**Who and why**
- A corded robotic pool cleaner for owners of family pools up to 8 m long and 5 m deep. It works under water on the floor and climbs the walls.
- Our buyer is a pool-equipment brand that sells under its own label and reopens our price every year.
- Volume: 30,000 a year.

**What it must do**
- Travel at 10 m/min or more and filter at least 14 m³ of water an hour.
- Hold 3 litres of wet debris. The owner empties it without tools.
- Cross drain covers 10 mm high.
- Sink by itself and land upright.
- Run two-hour cycles for 800 hours in all.

**Limits**
- No more than 520 x 520 mm in plan and 280 mm high, without the free cable.
- No more than 10 kg with its cable.
- One hand lifts it out with up to 10 litres of water still inside: 200 N on the grip.
- Chlorinated water, strong sun, air up to 45 °C.
- Electrical parts sealed to IP68 at 5 m.
- No outlet opening passes a child's finger of 8.6 mm.

**What it must fit**
- The existing poolside supply: 29 V DC, rated at 100 W, with a trip above 4.5 A. It carries the only switch.
- The existing 12 m floating two-core cable, 12 mm thick, with a 7 mm lead and a moulded plug at the robot's end.

**Price and making**
- Aim: 170 euros ex works without supply and cable, and 2 % less each year.
- We are a plastics moulder with a hand assembly line. Our moulds have no unscrewing cores, and we buy motors complete.

## Design

**What the pool asks for**

The robot has four hard moments: climbing a wall, jamming against a step, sitting 5 m down, and being lifted out full. At 5 m the dry parts see 0.5 bar. On lifting, 9 kg of robot and 10 kg of water make 190 N, so 200 N on one handle is the case. Whatever closes the filter from below carries 98 N of water, about 30 N of debris and its own weight: 140 N.

On a wall I estimate 8 N of weight under water, and I allow 30 N for scrubbing and cable drag. With rollers of 45 mm radius and an 18:16 reduction, the drive needs 38 x 0.045 x 16/18 = 1.5 N m.

**One drive motor, not two**

Two gearmotors would steer properly. The second adds 1.1 kg, plus about 0.15 kg of seal housing and nut. That takes a 9 kg robot past 10 kg, and the price aim speaks against it too. One 24 V gearmotor therefore drives everything at 50 rpm, rated 3 N m and 6 N m at peak. It reverses at walls. To turn, the pump pulses while rubber fins on one side drag. This is less exact than two drives, and I accept that for the price.

The motor turns a pulley on the right side. A toothed track takes the motion to both rollers, and the rollers carry it across to a second track. At 3 N m the track pulls 3/0.0293 = 102 N, which is 75 N at the rollers' rims. At peak the 316 stainless drive shaft sees about 61 MPa on the full round of its 8 mm tang, and somewhat more at the flat.

**Keeping the track in mesh**

A plain triangular track would wrap the pulley by only 35°, or one and a half teeth. Two idlers press on its back and raise the wrap to 137°, about six teeth. The track is endless moulded TPU without cords, so the idlers can stretch it during assembly. A hood in the shell stands 1.2 mm over the lugs. The teeth are 3.2 mm high, so they can't climb out at the pulley. At peak the track pulls 6/0.0293 = 205 N; how far that stretches it, and whether it stays in mesh on a jammed roller's wheels, must be worked out.

Wheels, idlers and pulleys are moulded acetal, which runs wet without grease. Each roller wheel has an acetal bush on a 14 mm stub of the side rail. A load of 400 N at the bush's inner end, 16.5 mm from the rail, bends the hollow stub to about 29 MPa, against a yield of about 40 MPa for ABS. The notch at the stub's root and repeated peaks aren't in that sum and have to be added before release.

**Rollers that scrub and grip**

Each roller is a sawn PVC tube, 56 mm across with a 3 mm wall. It carries 18 finned TPE rings and two PVA foam rings, all 90 mm across. The foam grips wet tile and the fins scrub. One small brush mould serves 36 rings, at the cost of handling: they go on wet, one by one. Speed is 44.4 x 2π x 0.045 = 12.6 m/min.

**Pump and pressure on the wall**

An axial impeller suits a large flow at low pressure. It is 64 mm across in a 67 mm duct, driven directly at 2,800 rpm; 0.2 N m x 293 rad/s is 59 W. Its blades rise 12 mm in 96°, so without slip they would move about 23 m³/h. Through a bag I expect about 16.

At that flow the jet leaves at 1.35 m/s and pushes the robot on with 4.4 kg/s x 1.35 = 6 N. That is less than its weight in water. Suction near the inlets must supply the rest of the grip, so climbing is the first thing to test. At a friction of 1 the rest is 38 - 6 = 32 N. Water entering at 0.83 m/s draws with 0.34 kPa, only 30 N even under the whole lid.

**One dry box in the middle**

Both motors and the board share one tub of glass-filled polypropylene, closed from below. At 5 m the water presses its lid on with 0.05 x 266 x 78 = 1,040 N, so depth helps the gasket. Sixteen screws stand outside the seal line.

At full rating the motors take 103 W and give about 74 W, so 29 W of heat must leave the box. Each motor hangs on a forged brass housing whose neck passes the wall in an O-ring and leads heat to the water. Each neck holds two lip seals for 5 bar, with grease between them. A magnetic coupling would avoid rotating seals, but its magnets and second rotor cost more than two bought seals.

**A bag that comes out below**

A filter on top would stand over the pump's outlet. A 95 mm deep one over a cover 227 mm high makes 322 mm, past the 280 mm limit. Two lobes beside the tub use space that is already there, and a lid in the floor opens them. One sewn polyester bag replaces several moulded cartridge frames, again for the price.

The bag's elastic lies in a groove round the lid's rim. Ribs in the chassis leave 2.9 mm beside it. The stretched cord alone is 3.4 mm thick, so suction can't pull it off. With the lid out, only the elastic holds the bag. Rubber flaps close the two 122 x 22 mm inlets when the pump stops.

Two acetal latches hold the lid, with 70 N each. Lid and chassis wall lie so close together that the latches work mainly in shear.

**Sinking level, draining fast**

The gearmotor makes the right side heavy, so a closed-cell foam float lies high in the crown on that side, round the tub. A 4 mm slit in the duct lets air out of the crown. It also lets a little pumped water back. Four silicone valves in the chassis walls drain the body. Held by one handle it hangs steeply, and two of them lie in the lower half.

**Shell, handles and moulds**

At 30,000 a year nearly every plastic piece is injection moulded, with walls of mostly 2.5 to 4 mm and draft along the pull. Shell, covers and handles are ASA for the sun; chassis, rails and lid are ABS, which is cheaper and shaded. Without unscrewing cores, the cable gland's thread is tapped in the tub and turned on its nut.

Each handle is two welded halves with four screws. The middle of the grip lies 33 mm outside the struts, so 200 N straight up pulls each strut screw with about 170 N and presses on the feet. Two of the screws hold the upper half directly, past the weld. The grip spans 198 mm between its struts, and 200 N in the middle bends it to about 15 MPa at its slots.

**Cable and board**

A clamp on the tub takes the cable's pull. The lead then runs to a keyed plug under a rubber grommet and gland nut. Inside, the supply, drive and pump plugs have pitches of 5, 2.5 and 3.96 mm, so none fits another's socket. Two pins end 1 mm above the tub's floor to find a leak.

**Assembly and service**

The motor unit is closed and leak-tested first, then lowered onto two chassis pegs that line up its shaft. Pulleys, rails and rollers follow from the sides. The tracks go on slack; idlers tighten them and the side covers snap on. Cable, shell, top cover and lid come last.

Two screws free the top cover and give access to the impeller. To change the motor unit, shell, side covers, idlers and both pulleys come off, which is workshop work.

**Check against the brief**

- Speed: met, 12.6 m/min at rated motor speed against 10.
- Flow of 14 m³/h: to be tested; estimate 16.
- Wall climbing: missed by the sums above, still to be tested, and the main risk. Impeller, float and brushes must be reworked until the grip exceeds the pull, within the supply's 100 W and with enough weight left to sink, perhaps at the cost of scrubbing.
- Debris: met, about 4.7 litres gross in the bag and lid for 3 litres.
- Emptying without tools: met, two hand latches.
- Drain covers: to be tested. The lid clears them at 16 mm; the tracks must ride over them, and the soft corner fins, 7.5 mm above the floor, must fold.
- Sinking upright: to be tested.
- 800 hours: to be tested; motor brushes and shaft seals decide it.
- Size: met, 449 x 456 x 243 mm over bumper, fins, brushes and bend guard; 520 x 520 x 280 mm are allowed.
- Mass: not shown. 9 kg with cable would keep the limit of 10 kg, but the weights of all pieces and 12 m of cable must still be added up. If the cable grows to 17 m, the robot must be weighed again: 5 m that float add up to 5 x 0.113 = 0.6 kg.
- 200 N lift: to be tested, above all the weld, the strut screws and the lid.
- Chlorine, sun and 45 °C air: to be tested; the board stops the motors at 85 °C.
- IP68 at 5 m: to be tested.
- Finger guard: met as drawn; the widest grille opening passes 8.3 mm, under 8.6. Moulding tolerance and the give of the bars must stay within that 0.3 mm, to be gauged on the first mouldings.
- Supply: missed by at least 3 W if both motors run at full rating, 24 x 4.3 = 103 W. The drive should need about half of its rating. Starting draws 3.7 A, under the trip, but that is 29 x 3.7 = 107 W. In starts as in running, the board must slow the pump before the supply gives more than 100 W; this costs some flow.
- Cable: it fits only if its maker threads on grommet, gland nut, bend guard and floats before moulding the plugs, which the buyer must be asked. At worst it is 4.5 m too short; its reach is still to be tested. The far bottom edge of an 8 m pool is 9.4 m away in a straight line, but a cable that floats across and then hangs down needs 13 m. The supply should also stand 3.5 m from the water, outside the pool zones of IEC 60364-7-702, which makes 16.5 m. Question to the buyer: can the cable be 17 m long? With the supply halfway along the pool, 12 m would still fall short of 3.5 + 4 + 5 = 12.5 m.
- Price: not costed; a priced parts list must show the 170 euros and where the yearly 2 % comes from. One drive motor, brushed motors, the sewn bag and bought seals serve it.

**Too little grip for the wall**

The model that follows has neither the reworked grip nor the limit on the pump. Both hold up its release; the longer cable isn't in the model either and waits for the buyer's answer.

design.py (build123d, millimetres) builds the pieces and their assembly, and ends with product, the parts list, where each made piece names the folder of its shop programs. Its other words: bodies: what moves as one, the first standing still; joins: how the copies of a body hold; joints: a tree, each at 0 in the pose drawn; after: joints that move first; holds_by: the pair that keeps a setting, or hand, or load; lifted: off the floor for this move; stops: copies that meet at the end of a range; couples: gears, screws, belts and cables; followers: pushed along until they touch; rolls: how it runs on the floor; cables: drawn only; order: each copy with the way it comes from, and how far; show: about six seconds of the product at work; comes_out: pulls right out; slack: loose by nature, but captive; along: threaded on before the wire is fixed; limbs: a latch, tab or flap that bends as part of its piece; carries: the load of its use; yearly: how many are made in a year; spec: the ratings, loads, sizes and flows of such a product; drives: what moves each axis. Part 1 of 3:

FILE: design.py
"""Corded wall-climbing pool cleaner. x runs along the rollers, y the way it travels, z up from the floor."""
from functools import cache
from math import acos, asin, atan2, copysign, cos, degrees, hypot, pi, radians, sin, sqrt, tan

from build123d import *


# Moulding and screws
DRAFT, SHUT_OFF = 0.6, 3  # the second where steel shuts on steel
WALL = 2.5
CORNER_R, ROOT_R, SEAT_R = 1.25, 0.7, 0.4  # inside corners: between walls, at the roots of ribs and bosses, and where another piece seats
PILOT = {4.2: 3.3, 3.5: 2.8, 2.9: 2.3}  # cored holes for thread-forming screws
CLEAR = {4.2: 4.8, 4: 4.4, 3.5: 4, 2.9: 3.2}
BOSS_D = {4.2: 9, 3.5: 7.6, 2.9: 6.6}
PAN_HEAD = {4.2: (8, 3.4), 4: (8, 3.1), 3.5: (6.6, 2.9), 2.9: (5.5, 2.4)}
SUNK_HEAD, SUNK_HOLE, SUNK_MOUTH = 8.96, 4.5, 9.2  # ISO 10642 M4, and its countersunk hole
BARB = 0.6  # on the stems of rubber pieces

# Rollers
ROLLER_Y, ROLLER_Z, ROLLER_R = 183, 45, 45
TUBE_D, TUBE_WALL, TUBE_HALF, TUBE_LEAD, TUBE_BEVEL = 56, 3, 168, (2, 5), 0.5
NOTCH_W, NOTCH_L, KEY_PLAY = 8.4, 12, 0.5
RING_W = 28
RING_BORE, BRUSH_BORE, BRUSH_LEAD = 52, 54.8, 1  # both are stretched onto the tube
BRUSH_W, MIDDLE_BRUSHES, END_BRUSHES = 14.9, 14, 2
FIN_ROWS, FIN_SLIT, FIN_ROOT, FIN_TIP = 16, 1.2, 2.3, 1.1
COMB_R, COMB_T, COMB_ROOT, COMB_TIP = 42, 2.4, 6.4, 5
RING_X = MIDDLE_BRUSHES * BRUSH_W / 2
COLLAR_D, COLLAR_W = 65, 6
STUB_D, STUB_L, STUB_LEAD = 14, 20, 1.5
BUSH_D, BUSH_L, BUSH_FLANGE, BUSH_SINK, BUSH_KEY = 18, 14, 1.8, 1, 3

# Tracks
TRACK_X, TRACK_W, BAND = 169, 27, 3.5
PITCH, TRACK_TEETH, WHEEL_TEETH, PULLEY_TEETH = 11.5, 90, 18, 16
TOOTH_H, TOOTH_ROOT, TOOTH_TIP, TOOTH_PLAY = 3.2, 5.4, 3.4, 0.4
LUG_H, LUG_ROOT, LUG_TIP, LUG_BEVEL = 7, 7.4, 6, 2.5
WHEEL_R, PULLEY_R = WHEEL_TEETH * PITCH / (2 * pi), PULLEY_TEETH * PITCH / (2 * pi)
WHEEL_W, FLANGE_T, FLANGE_OVER = 30, 2, 3
SPIGOT_L, SPIGOT_PLAY, SPOKES = 20, 0.4, 6
FLOOD_D, FLOOD_R = 7, 17  # holes by which the roller fills and drains
DRIVE_Z = 106
IDLER_Y, IDLER_Z, IDLER_R, IDLER_POST_D, IDLER_BORE, IDLER_LEAD = 66, 83.5, 18, 16, 9, 3
TRACK_PRESS = 2.8  # the free track is drawn so far into the idlers, which stretch it to its pitch
HUB_D, HUB_X, JOURNAL_X, SOCKET_PLAY, SOCKET_WALL = 20, 149, 196, 0.6, 3.6
JOURNAL_D, JOURNAL_L = 24, 30  # the pulley's bush
KEEPER_GAP, KEEPER_SIZE = 1.2, (15, 60)  # a hood over the pulley's lugs: the teeth can't ride out of mesh
RUNNING_PLAY = 0.3

# Shell, as rings from the skirt to the crown: half width, half length, squareness, height at the side, height at the end
SKIN_RINGS = [(221.5, 220, 50, 15, 15), (220.5, 219, 50, 62, 48), (219.5, 215.5, 46, 100, 67), (218.5, 208, 38, 123, 83),
              (217.5, 199, 28, 135, 94), (216, 190, 16, 142, 98), (214, 181, 8.5, 148, 101), (212, 175, 7.2, 155, 109), (209, 164, 6.6, 165, 123),
              (200, 144, 5.2, 180, 149), (186, 125, 4.2, 190, 169), (178, 118, 3, 194.5, 177), (171, 112, 2.2, 197, 183), (163, 108.5, 1.9, 200, 195),
              (156, 104.5, 1.85, 202.5, 198.5), (137, 92, 1.9, 208, 205), (109, 78, 2, 216, 211), (72, 55, 2, 223, 221), (33, 33, 2, 227, 227)]
RING_STATIONS, RING_COUNT, RING_STEP = (0, 0.22, 0.45, 0.67, 0.84, 0.945, 1), 56, 13
SIDE_BOW, SHELL_WALL = 7, 2.8
END_Y, LEG_X = 218, 200.7
SEAM_Y, SEAM_END_Z, SEAM_TOP_Z, SEAM_R, SEAM_SLOPE, SEAM_GAP = 210, 53, 116, 190, 19.7, 0.4
ARCH_Z, ARCH_R = 94, 14
WELL_X, WELL_Y, WELL_D, WELL_FLOOR = 175, 127, 12, 3
VENT_X, VENT_Z, VENT_PAD_Z, VENT_D, VENT_SLOPE, VENT_RING = 171, 196, 191, 4, 22, ((5.5, -1), (4.2, 1.4))
TOP_A, TOP_B, LEDGE_Z, LEDGE_W, TOP_SCREW_Y = 108, 77, 206, 10, 54
SKIRT_LEAD = 1.1  # this bevel leads the top cover in, and clears the round corner of its ledge
SPRUE_AT, SPRUE_HOLE = (22, 59), 8  # the shell's sprue is drilled out under the top cover
DUCT_D, DUCT_Z, GRILLE_Z, GRILLE_H, GRILLE_BARS, GRILLE_RING_R = 67, 191, 218, 7.5, 12, 24.5  # no opening passes a child's finger of 8.6
AIR_SLIT_W = 4  # in the duct, up to the grille: the air leaves the crown by it, so that the robot sinks
SLOT_X, SLOT_L, SLOT_W, SLOT_WALL = -111, 38, 17.2, 2.2
CHAMBER_RIB, GUIDES_AT, GUIDE_W, GUIDE_H = 1.4, (120, 90), 3.4, 7  # the rib stands on the chassis' rim, and its guides reach inside
FLOAT_X, FLOAT_Z, FLOAT_SIZE, FLOAT_GAP = -91, 138, (134, 248, 63), 2  # high over the drive motor, which it balances
FLOAT_BAY, FLOAT_STEP_D, FLOAT_STEP_Z = (116, 92), 56, 163  # room for the motor unit, and for the handles' feet
PEGS_AT, PEG_Z, PEG_D = [(x, y) for x in (-108, -52) for y in (84, -84)], 158, 10

# Handles
HANDLE_Y, HANDLE_Z, HANDLE_BEND, HANDLE_SLOPE = 180, 218.5, 164, 0.42
GRIP_R, GRIP_H, GRIP_WALL, GRIP_SLOT, GRIP_SLOT_PITCH = 12, 11.5, 2.4, (16, 3), 21
POST_X, POST_Z, POST_D, POST_BLEND, TIP_H, STEM_D = 77, 232, 15, 1.5, 7, 7
STRUT_X, STRUT_Z, STRUT_D, STRUT_TOP_D, STRUT_BLEND = 99, 127, 19.5, 22.6, 2.5
STRUT_LEAD = 0.5  # this bevel leads a strut into its well, and clears the round corner there
FOOT_X, FOOT_Z, FOOT_NORMAL, FOOT_SIZE, FOOT_T = 143, 178.5, (0.2, 0.45, 0.87), (54, 36), 3
FOOT_SCREW_X, FOOT_SCREW_Y, FOOT_SEAT_Z, DOWEL_X = 139, 101, 168, 42
FOOT_BOSS_D, FOOT_BOSS_H = 8.2, 21  # the upper half's screw bosses pass the seam and stand on the feet
FOOT_WINDOW, FOOT_WINDOW_TURN = (11, 5), 25  # an oval in the lower half clears each boss, and ends the wall in a land

# Side covers
COVER_X, COVER_BACK_X, COVER_R = 220.6, 207, 8
COVER_Z, CREASE_Z, COVER_TUCK, NOTCH_Y, NOTCH_Z = 21, 37, 5, 165, 28
PANEL_Y, PANEL_Z, PANEL_DEPTH = 115, 85, 1.2
HOOKS_Y, HOOK_Z, HOOK_W, HOOK_SLOT_H = (-113, 0, 113), 26, 17, 4
HOOK_T, HOOK_BARB, HOOK_NOSE, HOOK_PLAY, HOOK_SLOPE = 1.8, 0.8, 1.6, 0.1, 0.7
RESTS_Y = (-113, -20, 20, 113)
TONGUE_Y, TONGUE_Z = 40, (110, 115.5)  # these stand behind the shell's edge
BLOCK_Y, BLOCK_Z, BLOCK_T, BLOCK_PEG, BLOCK_DIMPLE = 193.5, 51.5, 1.8, (201, 40), 3.6
FIN_ROOT_X, FIN_TIP_X = 210, 223
BLOCK_FINS = [((204, 39), (206, 9)), ((210, 41), (223, 17))]  # y and z of the root and the tip of each fin
BUMPER_Z, COVER_WRAP = 56, 13
SEAM_BLEND = 10  # inside the cover, where its upper rim levels out

# Chassis
CHASSIS_X, CHASSIS_Y, CHASSIS_WALL = 167.5, 133.5, 4
LID_Z, REBATE_Z, DECK_Z, CHASSIS_TOP = 16, 21, 66, 138
RAIL_X, RAIL_T, RAIL_DEPTH, RAIL_POSTS_Y, RAIL_POST_Z = 199.5, 2.8, 11.5, (-120, -90, 90, 120), 42
RAIL_Z, RAIL_H, RAIL_RIM, RAIL_RIB_T, RAIL_RIBS_Y = 38, 26.4, 2.4, 2, (-60, -20, 20, 60)
ARM_H, BRACE_L, BRACES_Y = 26, 24, (-163, -139, 139, 163)
MOUNT_X, MOUNT_Y, MOUNT_Z, MOUNT_PEG, SHELL_BOSS_H = 155, 46, 52, 7, 15
DRAIN_Y, DRAIN_Z, DRAIN_D, DRAIN_STEM, DRAIN_CIRCLE, DRAIN_HOLES, DRAIN_HOLE_D = 106, 104, 38, 4, 22, 5, 10.5
BAG_RIBS_X, BAG_RIBS_Y, BAG_RIB_Z, BAG_ROOM, BAG_RIB_LEAD = range(-140, 141, 40), (20, 105), 31, 2.4, 2  # the ribs leave less room beside the lid's rim than the hem is thick
WALL_RIB_T, POST_RIB_OFF, POST_RIB_Z = 2.6, 7, 130

# Lid and filter
LID_X, LID_Y, LIP_LEAD = 164.8, 130.8, 1
RIM_X, RIM_Y, RIM_Z, RIM_R, RIM_T = 155, 121, 42, 12, 3.4
RAMPS_X, RAMP_Z, RAMP_LEAD, RAMP_PLAY = (-120, 0, 120), (26, 30.5), 2.5, 0.35  # they steer the lid into its rebate
INLET_X, INLET_Y, INLET_L, INLET_W, INLET_Z = 55, 89, 122, 22, 38
FLAP_T, FLAP_R, STRIP_Y, STRIP_W, STRIP_PITCH = 1.5, 3, 70, 9, 52
FLAP_HOLE, FLAP_COLLAR, FLAP_GAP = 7.4, 6.8, 1.3  # the strip stands on collars in these holes, and squeezes the flap to the gap
LID_RIB_Y, LID_RIBS_X, LID_RIB_TOP = 57, (-90, -30, 30, 90), 25.5
LATCH_X, LATCH_L, LATCH_W, LATCH_Z, LATCH_T, LATCH_SWING, LATCH_PIN, LATCH_BOSS_Z = 118, 50.5, 16, 24, 3.4, 45, 8, 35.4
LATCH_SLOT_Y, LATCH_SLOT_Z = (-9.5, 23.5), (0, 3.9)  # from the latch's underside
LATCH_LEAD = 0.8  # this bevel draws the lid up onto its seat
DETENT_AT, DETENT_H, FINGER_X, FINGER_W, FINGER_T, FINGER_SLIT = (37, 6.2), 0.5, (19, 40), 3.4, 2.9, 1.3  # a pip on a spring finger
FRICTION_GAP = 1.6  # an O-ring of 2 mm cord is squeezed into it
ELASTIC_D, ELASTIC_Z, HEM_GROOVE, HEM_GROOVE_W = 4, 35, 1.5, 4.6
BAG_T, BAG_HEM_Z, BAG_Z, VALLEY_Y, VALLEY_Z, VALLEY_R = 1, 31, 126, 62, 46, 5
HOOP_X, HOOP_Y, HOOP_D, HOOP_R, HOOP_SEAT, HOOP_PLAY = 136, 95, 4, 20, 16, 0.3
HOOP_PINCH = 2  # degrees by which its free legs lean in
GUARD_X, GUARD_Y, GUARD_TOP, GUARD_T, GUARD_LEAN = 146, 59.5, 96, 2.2, 1.5
GRID_PITCH, GRID_COLUMNS, FLOOR_ROWS, WALL_ROWS, GRID_BAR = (13, 15), 21, 7, 3, 3.4

# Motor unit
TUB_X, TUB_Y, TUB_WALL, TUB_R, ROOF_Z, STEP_X, STEP_Z = 133, 39, 3, 6, 168, 44, 143
TUB_FLANGE, TUB_FLANGE_T, TUB_BOSS_Z, TUB_CORNER_R = 15, 4, 81, TUB_WALL / 2
FLANGE_SCREWS = [(x, s * 49.5) for x in range(-115, 116, 46) for s in (1, -1)] + [(s * 143.5, t * 35) for s in (1, -1) for t in (1, -1)]
GASKET_OUT, GASKET_D, GROOVE_W, GROOVE_H = 3.6, 3, 3.9, 2.3
LID_RIB_H, FLANGE_PAD_D = 5, 8
MOTOR_HOLES, MOTOR_PILOT = 31, 18  # both motors have this face
HOUSING_D, HOUSING_T, HOUSING_H, HOUSING_PLAY, PEG_CIRCLE, PEG_HOLE = 55, 4, 20, 0.05, 44, 4
HOUSING_NECK, HOUSING_PITCH, HOUSING_THREAD, LOCK_NUT_AF, LOCK_NUT_H = 30, 1.5, 8.5, 41, 6  # M30 x 1.5
COLLAR_Z, NECK_CORD, NECK_GLAND, BACK_UP_T = 13, 2.5, (34, 3.2), 1.5  # heights from the motor's face; gland for an O-ring 30 x 2.5
GEAR_X, GEAR_L, GEAR_SQUARE = -128, 92, 60
PUMP_Z, PUMP_D, PUMP_L, PUMP_LAND, PUMP_SHAFT, PUMP_FLAT = ROOF_Z - HOUSING_T, 66, 86, 10, 8, 7
SEAL_OD, SEAL_W, GREASE_GAP, LIP_SQUEEZE, SEAL_LEAD = 22, 6, 1.5, 0.3, (1, 2.75)  # ISO 6194 lip seals, and its lead-in on their shafts
SHAFT_D, SHAFT_L, SHAFT_FLATS, SHAFT_FLAT_L, TANG_D, TANG_FLAT, TANG_L = 12, 32, 7, 14, 8, 7, 14
SHAFT_X, SHAFT_LEAD, TANG_SHOULDER, TANG_PLAY = GEAR_X - 2.5, 0.9, 2, 0.04
IMPELLER_Z, IMPELLER_R, IMPELLER_HUB, IMPELLER_H, BLADES, BLADE_SWEEP, BLADE_Z, BLADE_RISE, BLADE_T = 187, 32, 17, 25, 3, 96, 8, 12, 2.2
IMPELLER_SEAT, IMPELLER_PLAY = 17, 0.12
SOCKET_X, GLAND_D, GLAND_PITCH, GLAND_BORE, GLAND_H, GROMMET_H = 100, 25, 1.5, 23.5, 22, 12  # cable gland thread M25 x 1.5
NECK_D, TAP_DEPTH, DRILL_DEPTH = 31, 10.5, 13.5
BOARD_X, BOARD_Z, BOARD_SIZE, BOARD_HOLES = 87, 120, (78, 66, 1.6), (68, 56)
SUPPLY_SOCKET, DRIVE_SOCKET, PUMP_SOCKET = (31, 0, 5), (-31, 13, 2.5), (-31, -13, 3.96)  # x, y and pitch of a JST NV, XA and VH: no plug fits another's socket
NUT_THREAD, NUT_RELIEF, NUT_RELIEF_D, NUT_H, NUT_RIBS = 7, 3, 22.6, 19, 12
PROBES_AT, PROBE_D, PROBE_HEAD, PROBE_GAP = [(17.5, -10.5), (17.5, -5)], 1.4, (2.6, 0.8), 1  # the leak pins end so far over the tub's floor
PLUG_PINS, SOCKET_EAR_Y, SOCKET_EAR_Z, SOCKET_EAR_T = [(-1, 3), (-1, -3)], 16, 10, 2
SACHET_X, SACHET_SIZE = -84, (50, 36, 14)
CLAMP_X, CLAMP_PITCH, CLAMP_BITE, LEAD_Z = -70, 19, 0.9, 179

# Cable; only its two ends are drawn, not its 12 m
LEAD_D, CABLE_D = 7, 12
SLEEVE_TAIL, SLEEVE_BEND, SLEEVE_CONE, SLEEVE_L, SLEEVE_D = 10, 21, 6, 36, 12.6
SLOT_PLUG_H = 5  # its block fills the slot in shell and top cover
STOP_D, STOP_L = 11, 5.4  # its collar behind the clamp
GUARD_START, GUARD_ANGLE, COIL_START, COIL_R, COIL_WIRE, COIL_PITCH, COIL_TURNS = (-101, 0, 198), 50, 22, 7.2, 2.2, 5, 6
BUOY_L, BUOY_D, BUOY_BORE, BUOY_SEAM, BUOY_Y, BUOYS_X = 112, 62, 11.2, (1.2, 0.6), 275, (-150, -26)

SIDES = [Plane((0, 0, 0), (0, s, 0), (s, 0, 0)) for s in (1, -1)]
ON_BASE = (Align.CENTER, Align.CENTER, Align.MIN)
ON_TOP = (Align.CENTER, Align.CENTER, Align.MAX)
CUT, KEEP = Mode.SUBTRACT, Mode.INTERSECT


# Features that many pieces share
def lean(height, draft=DRAFT):
    return abs(height) * tan(radians(draft))


def four(x, y, *z):
    return [(s * x, t * y, *z) for s in (1, -1) for t in (1, -1)]


def boss(d, height, mode=Mode.ADD, draft=DRAFT):
    """A drafted round, d across where it starts; a negative height hangs down."""
    tip = d / 2 - lean(height, draft)
    if height > 0:
        Cone(d / 2, tip, height, align=ON_BASE, mode=mode)
    else:
        Cone(tip, d / 2, -height, align=ON_TOP, mode=mode)


def pin(d, height, mode=Mode.ADD):
    """A plain round; a negative height hangs down."""
    Cylinder(d / 2, abs(height), align=ON_BASE if height > 0 else ON_TOP, mode=mode)


def outline(*points, on=Plane.XZ):
    if sum(a[0] * b[1] - a[1] * b[0] for a, b in zip(points, (*points[1:], points[0]))) < 0:
        points = points[::-1]
    with BuildSketch(on) as sketch:
        Polygon(*points, align=None)
    return sketch.sketch


def rectangle(width, length, z, r=0, at=((0, 0),), on=Plane.XY):
    with BuildSketch(on.offset(z)) as sketch:
        with Locations(*at):
            RectangleRounded(width, length, r) if r else Rectangle(width, length)
    return sketch.sketch


def oval(a, b, z, on=Plane.XY):
    with BuildSketch(on.offset(z)) as sketch:
        Ellipse(a, b)
    return sketch.sketch


def flatted(d, across, z, flats=1):
    """A shaft's section with one flat or two."""
    with BuildSketch(Plane.XY.offset(z)) as sketch:
        Circle(d / 2)
        with Locations(*([(0, across)] if flats == 1 else [(0, s * (across + d) / 2) for s in (1, -1)])):
            Rectangle(d, d, mode=CUT)
    return sketch.sketch


def round_corners(builder, r, where=lambda middle: True, room=False):
    """Rounds the sharp inside corners that a piece has so far, or that a room will leave in it; where picks them by their middles."""
    sides, corners = {}, []
    for face in builder.faces():
        for edge in face.edges():
            sides.setdefault(edge, []).append((face, edge))
    for (first, edge), (second, _) in (pair for pair in sides.values() if len(pair) == 2):
        middle = edge @ 0.5
        if where(middle) and (1 if room else -1) * first.normal_at(middle).cross(second.normal_at(middle)).dot(edge % 0.5) > 0.5:
            corners.append(edge)
    fillet(corners, r)


# Shell
def skin_ring(half_width, half_length, roundness, side_z, end_z):
    quarter = [(1, s) for s in RING_STATIONS] + [(s, 1) for s in RING_STATIONS[-2::-1]]
    quarter = [(u * r, v * r) for u, v in quarter for r in [(u ** (1 / roundness) + v ** (1 / roundness)) ** -roundness]]
    half = quarter + [(-u, v) for u, v in quarter[-2::-1]]
    fall = lambda v: (hypot(v, 0.25) - 0.25) / (hypot(1, 0.25) - 0.25)
    bow = lambda y: 1 - SIDE_BOW / COVER_X * (y / END_Y) ** 2
    return [Vector(half_width * u * bow(half_length * v), half_length * v, side_z + (end_z - side_z) * fall(v))
            for u, v in half + [(u, -v) for u, v in half[-2:0:-1]]]


@cache
def skin_rings():
    """Rings at even steps, closer at a crease, on curves that pass through the given ones and never overshoot them."""
    rows = [(a, b, 1 / n, side, end) for a, b, n, side, end in SKIN_RINGS]
    given = [skin_ring(*row) for row in rows]
    steps = [max(RING_STEP, sum((q - p).length for p, q in zip(a, b)) / len(a)) for a, b in zip(given, given[1:])]
    rates = [[(v - u) / h for u, v in zip(a, b)] for a, b, h in zip(rows, rows[1:], steps)]
    slopes = [rates[0], *([2 * p * q / (p + q) if p * q > 0 else 0 for p, q in zip(a, b)] for a, b in zip(rates, rates[1:])), rates[-1]]
    rings = []
    for i in range(RING_COUNT):
        s, k = i * sum(steps) / (RING_COUNT - 1), 0
        while k < len(steps) - 1 and s > steps[k]:
            s, k = s - steps[k], k + 1
        t, h = s / steps[k], steps[k]
        rings.append(skin_ring(*[(1 + 2 * t) * (1 - t) ** 2 * a + t * (1 - t) ** 2 * h * p + t * t * (3 - 2 * t) * b + t * t * (t - 1) * h * q
                                 for a, b, p, q in zip(rows[k], rows[k + 1], slopes[k], slopes[k + 1])]))
    return rings


@cache
def skin(wall=0):
    """The body's outer form, or the room that lies a wall's thickness inside it."""
    rings = skin_rings()
    count, inner = len(rings[0]), []
    for ring, below, above in zip(rings, [rings[0], *rings], [*rings[1:], rings[-1]]):
        ways = [(ring[(j + 1) % count] - p).normalized() + (p - ring[j - 1]).normalized() for j, p in enumerate(ring)]
        inner.append([p - way.cross(b - a).normalized() * wall for p, way, a, b in zip(ring, ways, below, above)])
    for k in (0, -1):
        inner[k] = [Vector(p.X, p.Y, rings[k][0].Z - wall) for p in inner[k]]
    return Solid.make_loft([Wire(Edge.make_bspline(ring, range(count + 1), 3, periodic=True)) for ring in inner])


def seam_outline(drop, x, blend=0):
    """All that lies below the arched seam between shell and side cover."""
    slope = radians(SEAM_SLOPE)
    top, level = SEAM_TOP_Z - drop, SEAM_END_Z - drop
    y, z = SEAM_R * sin(slope), top - SEAM_R * (1 - cos(slope))
    with BuildSketch(Plane.YZ.offset(x)) as sketch:
        with BuildLine():
            ThreePointArc((y, z), (0, top), (-y, z))
            Polyline((-y, z), (-SEAM_Y, level), (-300, level), (-300, -40), (300, -40), (300, level), (SEAM_Y, level), (y, z))
        make_face()
        if blend:
            fillet([v for v in sketch.vertices() if abs(abs(v.X) - SEAM_Y) < 1], blend)
    return sketch.sketch


@cache
def shell_trim():
    """What is open under the shell: the two sides and the roller arches."""
    with BuildPart() as trim:
        extrude(seam_outline(0, 0), 300, both=True)
        with BuildSketch(Plane.XZ) as arch:
            Polygon((-LEG_X - 3, 0), (LEG_X + 3, 0), (LEG_X - 2, ARCH_Z), (2 - LEG_X, ARCH_Z), align=None)
            fillet(arch.vertices().group_by(Axis.Y)[-1], ARCH_R)
        extrude(amount=300, both=True)
    return trim.part


def handle_point(x):
    """The middle of the rear handle's grip at x."""
    y = HANDLE_Y - HANDLE_BEND + sqrt(HANDLE_BEND**2 - x**2)
    return Vector(x, y, HANDLE_Z - HANDLE_SLOPE * (HANDLE_Y - y))


def foot_plane(sx, sy=1):
    """The flat on the shell that a handle's foot stands on; its x runs along the grip."""
    flip = lambda v: Vector(sx * v.X, sy * v.Y, v.Z)
    normal, way = Vector(FOOT_NORMAL).normalized(), handle_point(FOOT_X + 1) - handle_point(FOOT_X - 1)
    return Plane(flip(Vector(FOOT_X, handle_point(FOOT_X).Y, FOOT_Z)), flip(way - normal * way.dot(normal)), flip(normal))


def foot_screw_z():
    plane, p = foot_plane(1), Vector(FOOT_SCREW_X, FOOT_SCREW_Y)
    return plane.origin.Z - ((p.X - plane.origin.X) * plane.z_dir.X + (p.Y - plane.origin.Y) * plane.z_dir.Y) / plane.z_dir.Z


FOOT_PLANES = [foot_plane(sx, sy) for sx, sy in four(1, 1)]
STRUT_Y, POST_Y = handle_point(STRUT_X).Y, handle_point(POST_X).Y
FOOT_SCREWS = [(s * FOOT_SCREW_X, FOOT_SCREW_Y, FOOT_SEAT_Z) for s in (1, -1)]
TOP_SCREWS = [(0, s * TOP_SCREW_Y) for s in (1, -1)]


def slot_section(grow, z):
    with BuildSketch(Plane.XY.offset(z)) as sketch:
        with Locations((SLOT_X, 0)):
            SlotOverall(SLOT_L + 2 * grow, SLOT_W + 2 * grow)
    return sketch.sketch


def cable_slot():
    with BuildPart() as slot:
        extrude(slot_section(0, LEDGE_Z - WALL), 20, taper=-SHUT_OFF)
    return slot.part


def slot_skirt(z):
    """The wall round the cable's slot, from a height upward"""
    return extrude(slot_section(SLOT_WALL, z), 20, taper=-SHUT_OFF, mode=Mode.PRIVATE)


def shell_openings():
    """The windows and holes through the shell."""
    with BuildPart() as openings:
        with BuildSketch(Plane.XY.offset(LEDGE_Z - WALL)):
            Ellipse(TOP_A - LEDGE_W, TOP_B - LEDGE_W)
            Rectangle(2 * TOP_A, 2 * TOP_SCREW_Y - 18, mode=KEEP)
        extrude(amount=2 * WALL)
        add(cable_slot())
        with Locations(*[(x, y, LEDGE_Z + 1) for x, y in TOP_SCREWS]):
            boss(PILOT[4.2], -16)
        with Locations(*four(WELL_X, WELL_Y, CHASSIS_TOP), *four(STRUT_X, STRUT_Y, STRUT_Z - WELL_FLOOR)):
            pin(CLEAR[4.2], WELL_FLOOR + 1)
        with Locations(*four(FOOT_SCREW_X, FOOT_SCREW_Y, FOOT_SEAT_Z)):
            boss(CLEAR[4.2], 20, draft=-DRAFT)
        with Locations((VENT_X, 0, VENT_PAD_Z), (-VENT_X, 0, VENT_PAD_Z)):
            boss(VENT_D - 0.6, 12, draft=-SHUT_OFF)
    return openings.part


RIM_INSIDE = [half + lean(CHASSIS_TOP - DECK_Z) - CHASSIS_WALL for half in (CHASSIS_X, CHASSIS_Y)]


def chamber_rib():
    """It stands on the chassis' rim and closes the filter chamber."""
    x, y = RIM_INSIDE
    with BuildPart() as rib:
        extrude(rectangle(2 * (x + 0.1 + CHAMBER_RIB), 2 * (y + 0.1 + CHAMBER_RIB), CHASSIS_TOP, 5.3), 75, taper=-DRAFT)
        extrude(rectangle(2 * (x + 0.1), 2 * (y + 0.1), CHASSIS_TOP, 3.9), 75, taper=DRAFT, mode=CUT)
    return rib.part


def chamber_guides():
    x, y = RIM_INSIDE
    places = [*[Location((a, b), 0 if a > 0 else 180) for a, b in four(x, GUIDES_AT[1])], *[Location((a, b), copysign(90, b)) for a, b in four(GUIDES_AT[0], y)]]
    with BuildPart() as guide:
        root = -RUNNING_PLAY - GUIDE_W
        extrude(rectangle(GUIDE_W + 1, CHAMBER_RIB, CHASSIS_TOP, 0, [(root + (GUIDE_W + 1) / 2, 0)]), 45, taper=-DRAFT)
        loft([rectangle(w, t, z, 0, [(root + GUIDE_W / 2 - inset, 0)]) for w, t, z, inset in ((1.2, 1.2, CHASSIS_TOP - GUIDE_H, 1), (GUIDE_W, CHAMBER_RIB, CHASSIS_TOP, 0))], ruled=True)
    return [guide.part.moved(place) for place in places]


def track_keepers():
    (width, length), low, at = KEEPER_SIZE, DRIVE_Z + PULLEY_R - 6, [(s * (TRACK_X + TRACK_W / 2), 0) for s in (1, -1)]
    with BuildPart() as keepers:
        extrude(rectangle(width, length, low, 2.2 + CHAMBER_RIB, at), 66, taper=-DRAFT)
        extrude(rectangle(width - 2 * CHAMBER_RIB, length - 2 * CHAMBER_RIB, low, 2.2, at), 66, taper=DRAFT, mode=CUT)
        with Locations((0, 0, DRIVE_Z)):
            Cylinder(PULLEY_R + BAND / 2 + LUG_H + KEEPER_GAP, 2 * RAIL_X, rotation=(0, 90, 0), mode=CUT)
    return keepers.part


def shell_room():
    """The room under the shell, with the ribs, pads and bosses that stand in it"""
    a, b = FOOT_SIZE[0] / 2, FOOT_SIZE[1] / 2
    roof = lambda p: STRUT_Z < p.Z < GRILLE_Z
    with BuildPart() as pads:
        for plane in FOOT_PLANES:
            loft([oval(a - 2, b - 2, -SHELL_WALL - 0.8, plane), oval(a + 6, b + 6, 4, plane)])
        with Locations(*four(FOOT_SCREW_X, FOOT_SCREW_Y, FOOT_SEAT_Z)):
            boss(10, 10, draft=-1)
        round_corners(pads, ROOT_R, lambda p: p.Z < FOOT_Z)
    with BuildPart() as room:
        add(skin(SHELL_WALL))
        loft([oval(TOP_A + WALL, TOP_B + WALL, LEDGE_Z - WALL), oval(TOP_A + WALL + 1, TOP_B + WALL + 1, LEDGE_Z + 30)], mode=CUT)
        add(slot_skirt(LEDGE_Z - WALL), mode=CUT)
        round_corners(room, CORNER_R, roof, room=True)
        add([chamber_rib(), track_keepers()], mode=CUT)
        with Locations(*four(STRUT_X, STRUT_Y, STRUT_Z - WELL_FLOOR)):
            boss(STRUT_D + 2 * WALL - 0.4, 45, CUT, -1.2)
        with Locations(*[(x, y, LEDGE_Z - 14) for x, y in TOP_SCREWS]):
            boss(BOSS_D[4.2] - 0.4, 13, CUT, -1)
        with BuildPart(mode=CUT):
            with Locations(*[(x, y, PEG_Z) for x, y in PEGS_AT]):
                boss(PEG_D, 52, draft=-DRAFT)
                boss(PEG_D - 3, 52, CUT)
        round_corners(room, ROOT_R, roof, room=True)
        with Locations(*four(WELL_X, WELL_Y, CHASSIS_TOP)):
            boss(WELL_D + 2 * WALL - 1.6, 30, CUT, -1)
        round_corners(room, SEAT_R, roof, room=True)
        add([pads.part, *chamber_guides()], mode=CUT)
        extrude(rectangle(11, VENT_D + 2.4, VENT_PAD_Z, 0, [(s * (VENT_X - 0.6), 0) for s in (1, -1)]), 9, taper=-1, mode=CUT)
    return room.part


def shell_moulding():
    a, b = FOOT_SIZE[0] / 2, FOOT_SIZE[1] / 2
    with BuildPart() as recesses:
        loft([oval(TOP_A + 0.1, TOP_B + 0.1, LEDGE_Z), oval(TOP_A + 0.6, TOP_B + 0.6, LEDGE_Z + 30)])
        fillet(recesses.edges().group_by(Axis.Z)[0], CORNER_R)
        for plane in FOOT_PLANES:
            loft([oval(a + 0.2, b + 0.2, 0, plane), oval(a + 4.5, b + 4.5, 6, plane)])
        with Locations(*four(WELL_X, WELL_Y, CHASSIS_TOP + WELL_FLOOR)):
            boss(WELL_D - 0.5, 30, draft=-1)
        with Locations(*four(STRUT_X, STRUT_Y, STRUT_Z)):
            boss(STRUT_D + 0.4, 45, draft=-1.2)
        round_corners(recesses, ROOT_R, lambda p: p.Z < CHASSIS_TOP + WELL_FLOOR + 0.1, room=True)
        add(shell_openings())
    with BuildPart() as shell:
        add(skin())
        add([shell_room(), shell_trim()], mode=CUT)
        for s in (1, -1):  # a raised ring round each vent
            plane = Plane(Pos(s * VENT_X, 0, VENT_Z) * Rot(0, s * VENT_SLOPE, 0))
            loft([oval(r, r - 0.1, z, plane) for r, z in VENT_RING])
        add(recesses.part, mode=CUT)
    return shell.part


def make_shell():
    with BuildPart() as shell:
        add(shell_moulding())
        with Locations((*SPRUE_AT, LEDGE_Z)):
            pin(SPRUE_HOLE, -WALL, CUT)
    return shell.part


def top_cover_openings():
    with BuildPart() as openings:
        with Locations(*[(x, y, LEDGE_Z) for x, y in TOP_SCREWS]):
            pin(CLEAR[4.2], WELL_FLOOR + 1)
    return openings.part


def make_top_cover():
    a, b, r, top = TOP_A - 0.1, TOP_B - 0.1, DUCT_D / 2, SKIN_RINGS[-1][3] + 2
    with BuildPart() as room:
        loft([oval(a - 2.2, b - 2.2, LEDGE_Z - 1), oval(a - 2.7, b - 2.7, top)])
        add(skin(WALL), mode=KEEP)
        with Locations(*[(x, y, LEDGE_Z - 2) for x, y in TOP_SCREWS]):
            boss(14, 22, CUT, -1)
        add(slot_skirt(LEDGE_Z - 2), mode=CUT)
        round_corners(room, CORNER_R, lambda p: p.Z > LEDGE_Z, room=True)
    with BuildPart() as cover:
        loft([oval(a, b, LEDGE_Z), oval(a - 0.4, b - 0.4, top)])
        chamfer(cover.edges().group_by(Axis.Z)[0], SKIRT_LEAD)
        add(skin(), mode=KEEP)
        add(room.part, mode=CUT)
        with Locations((0, 0, DUCT_Z)):  # duct round the impeller
            boss(DUCT_D + 2 * WALL - 0.4, top - 4 - DUCT_Z, draft=-1)
        round_corners(cover, CORNER_R, lambda p: hypot(p.X, p.Y) < r + 2 * WALL)
        with Locations(*[(x, y, LEDGE_Z + WELL_FLOOR) for x, y in TOP_SCREWS]):
            boss(9.6, 20, CUT, -1)
        round_corners(cover, ROOT_R, lambda p: abs(p.Z - LEDGE_Z - WELL_FLOOR) < 0.01)
        revolve(outline((0, DUCT_Z), (r + 1.4, DUCT_Z), (r + lean(GRILLE_Z - DUCT_Z), DUCT_Z + 2), (r, GRILLE_Z), (r + 0.3, top), (0, top)), Axis.Z, mode=CUT)
        with BuildPart():
            with Locations((0, 0, GRILLE_Z)):
                boss(7, SKIN_RINGS[-1][3] - GRILLE_Z, draft=2)
            revolve(outline((GRILLE_RING_R - 0.9, GRILLE_Z), (GRILLE_RING_R + 0.9, GRILLE_Z), (GRILLE_RING_R + 0.6, GRILLE_Z + GRILLE_H - 0.5), (GRILLE_RING_R - 0.6, GRILLE_Z + GRILLE_H - 0.5)), Axis.Z)
            for k in range(GRILLE_BARS):
                radial = Plane.YZ.rotated((0, 0, 360 * k / GRILLE_BARS)).offset(2.9)
                extrude(outline((-0.9, GRILLE_Z), (0.9, GRILLE_Z), (0.6, GRILLE_Z + GRILLE_H - 1), (-0.6, GRILLE_Z + GRILLE_H - 1), on=radial), r - 2)
        with BuildPart(mode=CUT):
            with Locations((0, 0, GRILLE_Z)):
                boss(3, GRILLE_H - 1, draft=1)
            add(top_cover_openings())
            add(cable_slot())
            extrude(rectangle(4 * WALL, AIR_SLIT_W, DUCT_Z, 0, [(r, 0)]), GRILLE_Z - DUCT_Z, taper=1)
    return cover.part


def make_inner_float():  # it fills the shell's crown astride the motor unit, and stops against the tips of its pegs
    (length, width, height), (bay_length, bay_width) = FLOAT_SIZE, FLOAT_BAY
    with BuildPart() as block:
        extrude(rectangle(length, width, FLOAT_Z, 12, [(FLOAT_X, 0)]), height, taper=1)
        add(skin(SHELL_WALL + FLOAT_GAP), mode=KEEP)
        extrude(rectangle(2 * bay_length, bay_width, FLOAT_Z, 8, [(FLOAT_X + length / 2, 0)]), height, taper=-1, mode=CUT)
        with Locations(*[(-FOOT_X, s * FOOT_PLANES[0].origin.Y, FLOAT_STEP_Z) for s in (1, -1)]):
            boss(FLOAT_STEP_D, height, CUT, -1)
        with Locations(*[(x, y, PEG_Z) for x, y in PEGS_AT]):
            boss(PEG_D - 1, height, CUT, -DRAFT)
    return block.part


# Handles
SEAM_PLANE = Plane((0, HANDLE_Y, HANDLE_Z), (1, 0, 0), (0, -HANDLE_SLOPE, 1))


@cache
def grip(wall=0):
    """The handle's arch; its sections stand upright, so that both halves leave their moulds along z."""
    sections = []
    for turn in (radians(a) for a in range(-75, 76, 10)):
        points = []
        for t in (radians(30 * k) for k in range(12)):
            reach = HANDLE_BEND + 1.047 * (GRIP_R - wall) * sin(t)
            y = HANDLE_Y - HANDLE_BEND + reach * cos(turn)
            points.append((reach * sin(turn), y, HANDLE_Z - HANDLE_SLOPE * (HANDLE_Y - y) - 1.047 * (GRIP_H - wall) * cos(t)))
        sections.append(Wire(Edge.make_bspline(points, range(13), 3, periodic=True)))
    return Solid.make_loft(sections)


def under_feet():
    """All that lies below the tops of the rear handle's two feet."""
    with BuildPart() as ground:
        for side in (1, -1):
            extrude(rectangle(110, 70, FOOT_T, on=foot_plane(side)), -60)
    return ground.part


def handle_top_openings():
    with BuildPart() as openings:
        with Locations((POST_X, POST_Y, POST_Z - WALL), (-POST_X, POST_Y, POST_Z - WALL)):
            pin(STEM_D, WALL + 1)
        for x in (-GRIP_SLOT_PITCH, 0, GRIP_SLOT_PITCH):
            with BuildSketch(Plane.XY.offset(HANDLE_Z + 6)):
                with Locations(Location((x, handle_point(x).Y - 2), -degrees(asin(x / HANDLE_BEND)))):
                    SlotOverall(*GRIP_SLOT)
            extrude(amount=9, taper=-2)
    return openings.part


def make_handle_top():
    dowels = [handle_point(s * DOWEL_X) for s in (1, -1)]
    with BuildPart() as room:
        add(grip(GRIP_WALL))
        with Locations((POST_X, POST_Y, POST_Z - WALL), (-POST_X, POST_Y, POST_Z - WALL)):
            boss(POST_D - 4.2, -18, draft=-3)
        with Locations(*FOOT_SCREWS):
            boss(FOOT_BOSS_D, 40, CUT, -DRAFT)
        with Locations(*[p - (0, 0, 4) for p in dowels]):
            boss(7.6, 18, CUT, -1)
    with BuildPart() as half:
        add(grip())
        with Locations((POST_X, POST_Y, POST_Z), (-POST_X, POST_Y, POST_Z)):
            boss(POST_D, -20, draft=-4)
        fillet(half.edges(Select.NEW), POST_BLEND)
        add(room.part, mode=CUT)
        split(bisect_by=SEAM_PLANE, keep=Keep.TOP)
        with Locations(*FOOT_SCREWS):
            boss(FOOT_BOSS_D, FOOT_BOSS_H, draft=-DRAFT)
        add(under_feet(), mode=CUT)
        add(handle_top_openings(), mode=CUT)
        with Locations(*FOOT_SCREWS):
            boss(PILOT[4.2] + 0.25, 26, CUT)
        with Locations(*[p - (0, 0, 3) for p in dowels]):
            boss(4.1, 10, CUT)
    return half.part


def make_handle_bottom():
    struts = [(s * STRUT_X, STRUT_Y, STRUT_Z) for s in (1, -1)]
    height = handle_point(STRUT_X).Z - STRUT_Z + 6
    taper = -degrees(atan2((STRUT_TOP_D - STRUT_D) / 2, height))
    with BuildPart() as half:
        add(grip())
        with Locations(*struts):
            boss(STRUT_D, handle_point(STRUT_X).Z - STRUT_Z, draft=taper)
        fillet(half.edges(Select.NEW), STRUT_BLEND)
        chamfer(half.edges().group_by(Axis.Z)[0], STRUT_LEAD)
        add(grip(GRIP_WALL), mode=CUT)
        with Locations(*[(x, y, z + WALL) for x, y, z in struts]):
            boss(STRUT_D - 2 * GRIP_WALL, height, CUT, taper)
        split(bisect_by=SEAM_PLANE, keep=Keep.BOTTOM)
        add(under_feet(), mode=CUT)
        for screw in FOOT_SCREWS:
            plane = Plane(Location(screw, -copysign(FOOT_WINDOW_TURN, screw[0])))
            loft([oval(*[r + lean(z) for r in FOOT_WINDOW], z, plane) for z in (0, FOOT_BOSS_H)], mode=CUT)
        with Locations(*[(x, y, z + 1) for x, y, z in struts]):
            boss(BOSS_D[4.2] - 0.4, 15)
        with Locations(*struts):
            boss(PILOT[4.2], 14, CUT)
        with Locations(*[handle_point(s * DOWEL_X) - (0, 0, GRIP_H - 1.3) for s in (1, -1)]):  # dowels
            boss(4.2, GRIP_H + 4)
    return half.part


def make_handle_foot():
    a, b = FOOT_SIZE[0] / 2, FOOT_SIZE[1] / 2
    plane = foot_plane(1)
    hole = plane.to_local_coords(Vector(FOOT_SCREW_X, FOOT_SCREW_Y, foot_screw_z() + FOOT_T / 2))
    with BuildPart() as foot:
        loft([oval(a, b, 0), oval(a - 0.6, b - 0.6, 1.4), oval(a - 3.5, b - 3.5, FOOT_T)], ruled=True)
        with Locations((round(hole.X), 0)):
            pin(7, FOOT_T, CUT)
    return foot.part


def make_tip():
    r, stem = POST_D / 2 - 0.2, STEM_D / 2
    with BuildPart() as tip:
        with BuildSketch(Plane.XZ):
            with BuildLine():
                RadiusArc((r, 0), (0.6, TIP_H), -TIP_H - 0.1)
                Polyline((0.6, TIP_H), (0, TIP_H), (0, 3), (1.5, 3), (1.7, -7), (stem - 0.7, -7), (stem + BARB, -WALL - 0.6), (stem + BARB, -WALL - 0.2), (stem, -WALL - 0.2), (stem, 0), (r, 0))
            make_face()
        revolve(axis=Axis.Z)
    return tip.part


# Side covers and corner blocks, drawn on the +x side
def cover_x(y, z):
    """The outer face of a side cover."""
    return COVER_X - SIDE_BOW * (y / END_Y) ** 2 - lean(z - CREASE_Z, 1.3) + 0.3 if z >= CREASE_Z else cover_x(y, CREASE_Z) - COVER_TUCK * (CREASE_Z - z) / (CREASE_Z - COVER_Z)


def cover_plan(z, grow, level=None):
    """The cover's section at a height; with a level, it is laid there."""
    with BuildSketch(Plane.XY.offset(z if level is None else level)) as sketch:
        end, x = END_Y - 0.6 + grow, cover_x(END_Y, z) + grow
        with BuildLine():
            ThreePointArc((x, -end), (cover_x(0, z) + grow, 0), (x, end))
            Polyline((x, end), (190, end + 0.6), (190, -end - 0.6), (x, -end))
        make_face()
        fillet(sketch.vertices().group_by(Axis.X)[-1], COVER_R + grow)
    return sketch.sketch


@cache
def cover_form(grow=0):
    with BuildPart() as form:
        loft([cover_plan(z, grow) for z in (COVER_Z - 3, CREASE_Z, SEAM_TOP_Z + 2)], ruled=True)
    return form.part


def cover_outline(grow, x):
    """A side cover as seen from the side."""
    end, low = END_Y + 1 + grow, NOTCH_Z - grow
    with BuildSketch(Plane.YZ.offset(x)) as sketch:
        half = [(NOTCH_Y - 6 + grow / 2, COVER_Z - grow), (NOTCH_Y + grow / 2, low), (end, low), (end, 130)]
        Polygon(*half, *[(-y, z) for y, z in half[::-1]], align=None)
        fillet([v for v in sketch.vertices() if abs(v.X) > END_Y - 5 and v.Y < 50], 18 + grow)
    return sketch.sketch & seam_outline(SEAM_GAP - grow, x, SEAM_BLEND if grow < -1 else 0)


@cache
def cover_solid(grow=0):
    with BuildPart() as solid:
        loft([cover_outline(grow + 0.15, RAIL_X), cover_outline(grow - 0.15, COVER_X + 3)], ruled=True)
        add(cover_form(grow), mode=KEEP)
    return solid.part


def cover_panel(grow):
    """The sunken, arched field in a side cover's face; grown, it is the pad that keeps the wall even behind it."""
    low = HOOK_Z + HOOK_SLOT_H + 0.5
    with BuildPart() as panel:
        with BuildSketch(Plane.YZ.offset(COVER_BACK_X + 4)):
            with BuildLine():
                arc = ThreePointArc((-PANEL_Y - 2 * grow, CREASE_Z), (0, PANEL_Z + grow), (PANEL_Y + 2 * grow, CREASE_Z))
                Polyline(arc @ 1, (PANEL_Y, low - grow / 3), (-PANEL_Y, low - grow / 3), arc @ 0)
            make_face()
            if grow:  # the idlers' bosses stand on the pad
                with Locations((IDLER_Y, IDLER_Z), (-IDLER_Y, IDLER_Z)):
                    Circle(IDLER_POST_D / 2 + grow)
        extrude(amount=12, dir=(1, 0, 0), taper=-SHUT_OFF if grow == 0 else -DRAFT)
        loft([cover_plan(z, -PANEL_DEPTH - grow, level) for z, level in ((CREASE_Z, COVER_Z), (PANEL_Z, PANEL_Z + 5 + 2 * grow))], ruled=True, mode=CUT)
    return panel.part


def catch_x(y):
    """The ledge in a cover's slot that the rail's hook snaps over."""
    return cover_x(y, HOOK_Z - HOOK_T) - HOOK_NOSE


def side_cover_openings(finned):
    with BuildPart() as openings:
        for y in HOOKS_Y:
            extrude(rectangle(HOOK_W + 0.8, HOOK_SLOT_H, catch_x(y), 0, [(y, HOOK_Z)], Plane.YZ), 5, taper=-SHUT_OFF)
            extrude(rectangle(HOOK_W + 0.8, HOOK_SLOT_H - 0.9, catch_x(y), 0, [(y, HOOK_Z + 0.45)], Plane.YZ), -3, taper=SHUT_OFF)
        for y, z, sunk in [(s * BLOCK_PEG[0], BLOCK_PEG[1], 0) for s in (1, -1)] if finned else [(0, BUMPER_Z, PANEL_DEPTH)]:
            with Locations(Plane((cover_x(y, z) - sunk - WALL - 0.6, y, z), z_dir=(1, 0, 0))):
                pin(STEM_D, 2 * WALL)
    return openings.part


def rail_room():
    """What is open behind a side cover, between its two wrapped ends."""
    wrap, back = END_Y - COVER_WRAP, RAIL_X - 1
    mouth = wrap + lean(COVER_BACK_X - back, SHUT_OFF)
    return extrude(outline((back, -mouth), (COVER_BACK_X, -wrap), (COVER_BACK_X, wrap), (back, mouth), on=Plane.XY), 200, both=True, mode=Mode.PRIVATE)

@cache
def side_cover_body():
    posts = [(s * IDLER_Y, IDLER_Z) for s in (1, -1)]
    at_post = lambda p, reach=IDLER_POST_D / 2 + 2: p.X > COVER_BACK_X and hypot(abs(p.Y) - IDLER_Y, p.Z - IDLER_Z) < reach
    with BuildPart() as room:
        add(cover_solid(-WALL))
        round_corners(room, CORNER_R, lambda p: p.X > RAIL_X + 1 and (abs(p.Y) < END_Y - 5 or p.Z > ROLLER_Z), room=True)
        add(cover_panel(WALL), mode=CUT)
        with Locations(Plane.YZ.offset(RAIL_X - 1)):  # bosses, and pads behind the ledges
            with Locations(*posts):
                boss(IDLER_POST_D + 2, 24, CUT, -DRAFT)
        round_corners(room, ROOT_R, at_post, room=True)
        for y in HOOKS_Y:
            extrude(rectangle(HOOK_W, 3.6, catch_x(y) - 2, 0, [(y, HOOK_Z - 2.6)], Plane.YZ), 5, taper=-1, mode=CUT)
    with BuildPart() as cover:
        add(cover_solid())
        add([room.part, cover_panel(0)], mode=CUT)
        with BuildPart(mode=CUT):
            add(rail_room())
            with Locations(Plane.YZ.offset(RAIL_X - 1)):
                with Locations(*posts):
                    pin(IDLER_POST_D + 4, 10, CUT)
        for y, z in posts:  # the ring outside this groove seats on the idler's post, and keeps the idler on
            depth = cover_x(y, z) - RAIL_X - 3.2
            revolve(outline((4.2, 0), (6.4, 0), (6.2, depth), (4.4, depth), on=Plane((RAIL_X, y, z), (0, 1, 0), (0, 0, -1))), Axis((0, y, z), (1, 0, 0)), mode=CUT)
        round_corners(cover, ROOT_R, lambda p: at_post(p, IDLER_POST_D / 2))
        with Locations(Plane.YZ.offset(RAIL_X + 0.5)):
            with Locations(*posts):
                boss(IDLER_BORE - 0.3, -7)
                with Locations((0, 0, -7)):
                    boss(IDLER_BORE - 0.45, -1.5, draft=30)
        with Locations(Plane.YZ.offset(RAIL_X - 8)):
            with Locations(*posts):
                boss(IDLER_BORE - 4.4, 23, CUT)
        with BuildPart():
            for y in (TONGUE_Y, -TONGUE_Y):
                (low, high), x = TONGUE_Z, cover_x(y, TONGUE_Z[1]) - SHELL_WALL - 0.5
                loft([rectangle(t, top - low, at, 0, [(y, (low + top) / 2)], Plane.YZ) for t, top, at in ((2.2, high + 4, COVER_BACK_X), (1.9, high, x))], ruled=True)
            for y in RESTS_Y:  # these ribs rest on the rail, so that the ledges can't drop off their barbs
                z = ROLLER_Z + ARM_H / 2
                steps = ((1.3, 6.4, COVER_BACK_X), (1.4, 8, COVER_BACK_X + 1.5), (1.6, 8.2, cover_x(y, z) - 2))
                loft([rectangle(t, height, x, 0, [(y, z + 4)], Plane.YZ) for t, height, x in steps], ruled=True)
        round_corners(cover, ROOT_R, lambda p: min(abs(p.Y - y) for y in RESTS_Y) < 2 and ROLLER_Z + ARM_H / 2 - 1 < p.Z < IDLER_Z)
        with BuildPart():
            for width, height, z in ((HUB_D + 6, 1.4, DRIVE_Z), (1.4, HUB_D, DRIVE_Z - 3)):  # this cross keeps the pulley in
                extrude(rectangle(width, height, RAIL_X, 0, [(0, z)], Plane.YZ), cover_x(0, DRIVE_Z) - RAIL_X - 1, taper=-DRAFT)
        round_corners(cover, ROOT_R, lambda p: abs(p.Y) < HUB_D and DRIVE_Z - HUB_D / 2 - 4 < p.Z < DRIVE_Z + 2)
    return cover.part


def make_side_cover(finned):
    with BuildPart() as cover:
        add(side_cover_body())
        add(side_cover_openings(finned), mode=CUT)
    return cover.part


def make_finned_side_cover():
    return make_side_cover(True)


def make_plain_side_cover():
    return make_side_cover(False)


def block_corner(side=1):
    """The corner of the side cover that a block covers."""
    return extrude(rectangle(60, 60, RAIL_X - 1, 2, [(side * (BLOCK_Y + 30), BLOCK_Z - 30)], Plane.YZ), 30, taper=SHUT_OFF, mode=Mode.PRIVATE)


def make_rear_block():
    with BuildPart() as block:
        add(cover_solid(BLOCK_T))
        add(block_corner(), mode=KEEP)
        for (y0, z0), (y1, z1) in BLOCK_FINS:
            loft([rectangle(2.8, 15, FIN_ROOT_X, 0, [(y0, z0)], Plane.YZ), rectangle(1.4, 3, FIN_TIP_X, 0, [(y1, z1)], Plane.YZ)])
        add(cover_solid(), mode=CUT)
        with Locations(Plane.YZ.offset(cover_x(*BLOCK_PEG) + 1)):  # peg
            with Locations(BLOCK_PEG):
                pin(STEM_D, -WALL - 1.5)
                with Locations((0, 0, -WALL - 1.4)):
                    boss(STEM_D + 2 * BARB, -3, draft=20)
                with Locations((0, 0, BLOCK_T)):
                    boss(BLOCK_DIMPLE, -BLOCK_T - 1, CUT, 8)
    return block.part


def make_front_block():
    with BuildPart() as block:
        add(make_rear_block())
        mirror(about=Plane.XZ, mode=Mode.REPLACE)
    return block.part


# Chassis
def chassis_section(z, inside=False):
    grow = lean(z - DECK_Z) - CHASSIS_WALL if inside else -lean(z - DECK_Z)
    return rectangle(2 * (CHASSIS_X + grow), 2 * (CHASSIS_Y + grow), z, 7 + grow)


def side_ribs(places):
    x0, x1 = RIM_X + BAG_ROOM, CHASSIS_X - 1.5
    return rectangle(x1 - x0, WALL_RIB_T, DECK_Z, 0, [p for y in places for p in four((x0 + x1) / 2, y)])


def bag_ribs(section, z):
    """Ribs from the deck down to a height. They shut the bag's hem into its groove, and a bevel at their ends leads it in"""
    mouth = BAG_ROOM + BAG_RIB_LEAD
    with BuildPart() as ribs:
        extrude(section, z - DECK_Z, taper=DRAFT)
        extrude(rectangle(2 * (RIM_X + mouth), 2 * (RIM_Y + mouth), z), 2 * BAG_RIB_LEAD, taper=30, mode=CUT)
    return ribs.part


def chassis_wall(z):
    """The wall from the deck up or down to a height."""
    with BuildPart() as wall:
        loft([chassis_section(level) for level in (DECK_Z, z)], ruled=True)
        loft([chassis_section(level, True) for level in (DECK_Z, z)], ruled=True, mode=CUT)
    return wall.part


def make_chassis():
    wall_x, post_ribs = CHASSIS_X - 1.2, [IDLER_Y - POST_RIB_OFF, IDLER_Y + POST_RIB_OFF]
    mounts = [(s * MOUNT_X, y) for s in (1, -1) for y in (-MOUNT_Y, 0, MOUNT_Y)]
    with BuildPart() as chassis:
        add(chassis_wall(LID_Z))
        extrude(rectangle(2 * LID_X + 0.7, 2 * LID_Y + 0.7, REBATE_Z, 4.6), LID_Z - REBATE_Z, taper=-1, mode=CUT)
        round_corners(chassis, SEAT_R)
        extrude(rectangle(2 * (LID_X + LIP_LEAD) + 0.8, 2 * (LID_Y + LIP_LEAD) + 0.8, LID_Z, 4.7 + LIP_LEAD), 2.5 * LIP_LEAD, taper=30, mode=CUT)
        with BuildPart():
            # bosses for the motor unit and the guard
            with Locations(*[(x, y, DECK_Z) for x, y in mounts]):
                boss(BOSS_D[4.2] + 0.4, MOUNT_Z - DECK_Z)
            extrude(rectangle(8, 3.2, DECK_Z, 0, [(x + copysign(6.5, x), y) for x, y in mounts]), MOUNT_Z - DECK_Z, taper=DRAFT)
            # ribs that hold the bag off the walls; those on the end walls run down to seat the lid
            y0, y1 = RIM_Y + BAG_ROOM, CHASSIS_Y - 1.5
            add(bag_ribs(side_ribs(BAG_RIBS_Y), BAG_RIB_Z))
            add(bag_ribs(rectangle(WALL_RIB_T, y1 - y0, DECK_Z, 0, [(x, s * (y0 + y1) / 2) for x in BAG_RIBS_X for s in (1, -1)]), REBATE_Z))
            for side in SIDES:  # posts for the side rail
                with Locations(side.offset(wall_x)):
                    with Locations(*[(y, RAIL_POST_Z) for y in RAIL_POSTS_Y]):
                        boss(BOSS_D[4.2] + 1, RAIL_X + 1 - wall_x)
                middle, span = sum(RAIL_POSTS_Y[2:]) / 2, RAIL_POSTS_Y[3] - RAIL_POSTS_Y[2]
                extrude(rectangle(span, 2.6, wall_x, 0, [(middle, RAIL_POST_Z), (-middle, RAIL_POST_Z)], side), RAIL_X - wall_x, taper=DRAFT)
                extrude(rectangle(2.6, 24, wall_x, 0, [(y, RAIL_POST_Z - 5.5) for y in RAIL_POSTS_Y], side), RAIL_X - wall_x, taper=DRAFT)
        round_corners(chassis, ROOT_R, lambda p: abs(p.X) < RAIL_X - 1)
        with BuildPart():
            add(chassis_wall(CHASSIS_TOP))
            for side in SIDES:  # the idlers' posts and the pulley's journal
                with Locations(side.offset(wall_x)):
                    with Locations((IDLER_Y, IDLER_Z), (-IDLER_Y, IDLER_Z)):
                        boss(IDLER_POST_D, RAIL_X - wall_x)
                    with Locations((0, DRIVE_Z)):
                        boss(JOURNAL_D + 6.4, JOURNAL_X - BUSH_FLANGE - wall_x)
        round_corners(chassis, CORNER_R, lambda p: p.Z > DECK_Z + 1)
        with BuildPart():
            # ribs behind the idlers' posts
            add(bag_ribs(side_ribs(post_ribs), BAG_RIB_Z))
            extrude(side_ribs(post_ribs), POST_RIB_Z - DECK_Z, taper=DRAFT)
            # bosses for the shell
            with Locations(*four(WELL_X, WELL_Y, CHASSIS_TOP)):
                boss(BOSS_D[4.2], -SHELL_BOSS_H, draft=-DRAFT)
            extrude(rectangle(7, 3.2, CHASSIS_TOP - SHELL_BOSS_H, 0, four(WELL_X - 6.5, WELL_Y - 1)), SHELL_BOSS_H, taper=DRAFT)
            extrude(rectangle(11, 2.6, CHASSIS_TOP - SHELL_BOSS_H, 0, [Location((x, y), copysign(50, x * y)) for x, y in four(WELL_X - 5.7, WELL_Y - 6.2)]), SHELL_BOSS_H, taper=DRAFT)
        round_corners(chassis, ROOT_R, lambda p: abs(p.X) < RAIL_X - 1 and abs(p.Z - DECK_Z) > 1)
        with BuildPart():
            with Locations((MOUNT_X, 0, DECK_Z), (-MOUNT_X, 0, DECK_Z)):  # these pegs put the drive shaft in line with its pulley
                boss(MOUNT_PEG, TUB_FLANGE_T - 1)
                with Locations((0, 0, TUB_FLANGE_T - 1)):
                    boss(MOUNT_PEG - 0.1, 1.5, draft=25)
                pin(PILOT[4.2], TUB_FLANGE_T + 1, CUT)
        with BuildPart(mode=CUT):
            with Locations(*[(x, y, DECK_Z) for x, y in mounts]):
                pin(PILOT[4.2], MOUNT_Z - DECK_Z)
            with Locations(*four(WELL_X, WELL_Y, CHASSIS_TOP)):
                boss(PILOT[4.2], -SHELL_BOSS_H)
            for side in SIDES:  # holes and openings of each side wall
                with Locations(side.offset(RAIL_X + 1)):
                    with Locations(*[(y, RAIL_POST_Z) for y in RAIL_POSTS_Y]):
                        boss(PILOT[4.2], -32)
                with Locations(side.offset(RAIL_X)):
                    with Locations((IDLER_Y, IDLER_Z), (-IDLER_Y, IDLER_Z)):
                        boss(IDLER_BORE, CHASSIS_X - RAIL_X)
                extrude(rectangle(BUSH_KEY + RUNNING_PLAY, JOURNAL_D + 8, JOURNAL_X - BUSH_FLANGE, 0, [(0, DRIVE_Z)], side), -BUSH_KEY - 1.5, taper=DRAFT)
            add(chassis_openings())
    return chassis.part


def chassis_openings():
    """The holes through the side walls."""
    inner, (y0, y1), (z0, z1) = CHASSIS_X - CHASSIS_WALL - 0.5, LATCH_SLOT_Y, LATCH_SLOT_Z
    with BuildPart() as openings:
        for side in SIDES:
            with Locations(side.offset(JOURNAL_X - BUSH_FLANGE)):
                with Locations((0, DRIVE_Z)):
                    boss(JOURNAL_D + 0.2, inner + BUSH_FLANGE - JOURNAL_X, draft=DRAFT)
            with Locations(side.offset(inner)):
                with Locations((DRAIN_Y, DRAIN_Z), (-DRAIN_Y, DRAIN_Z)):
                    pin(DRAIN_STEM, 6)
                    with PolarLocations(DRAIN_CIRCLE / 2, DRAIN_HOLES):
                        boss(DRAIN_HOLE_D, 6, draft=-1)
            extrude(rectangle(y1 - y0, z1 - z0, inner, 1, [((y0 + y1) / 2, LATCH_Z + (z0 + z1) / 2)], side), 6, taper=-1)
    return openings.part
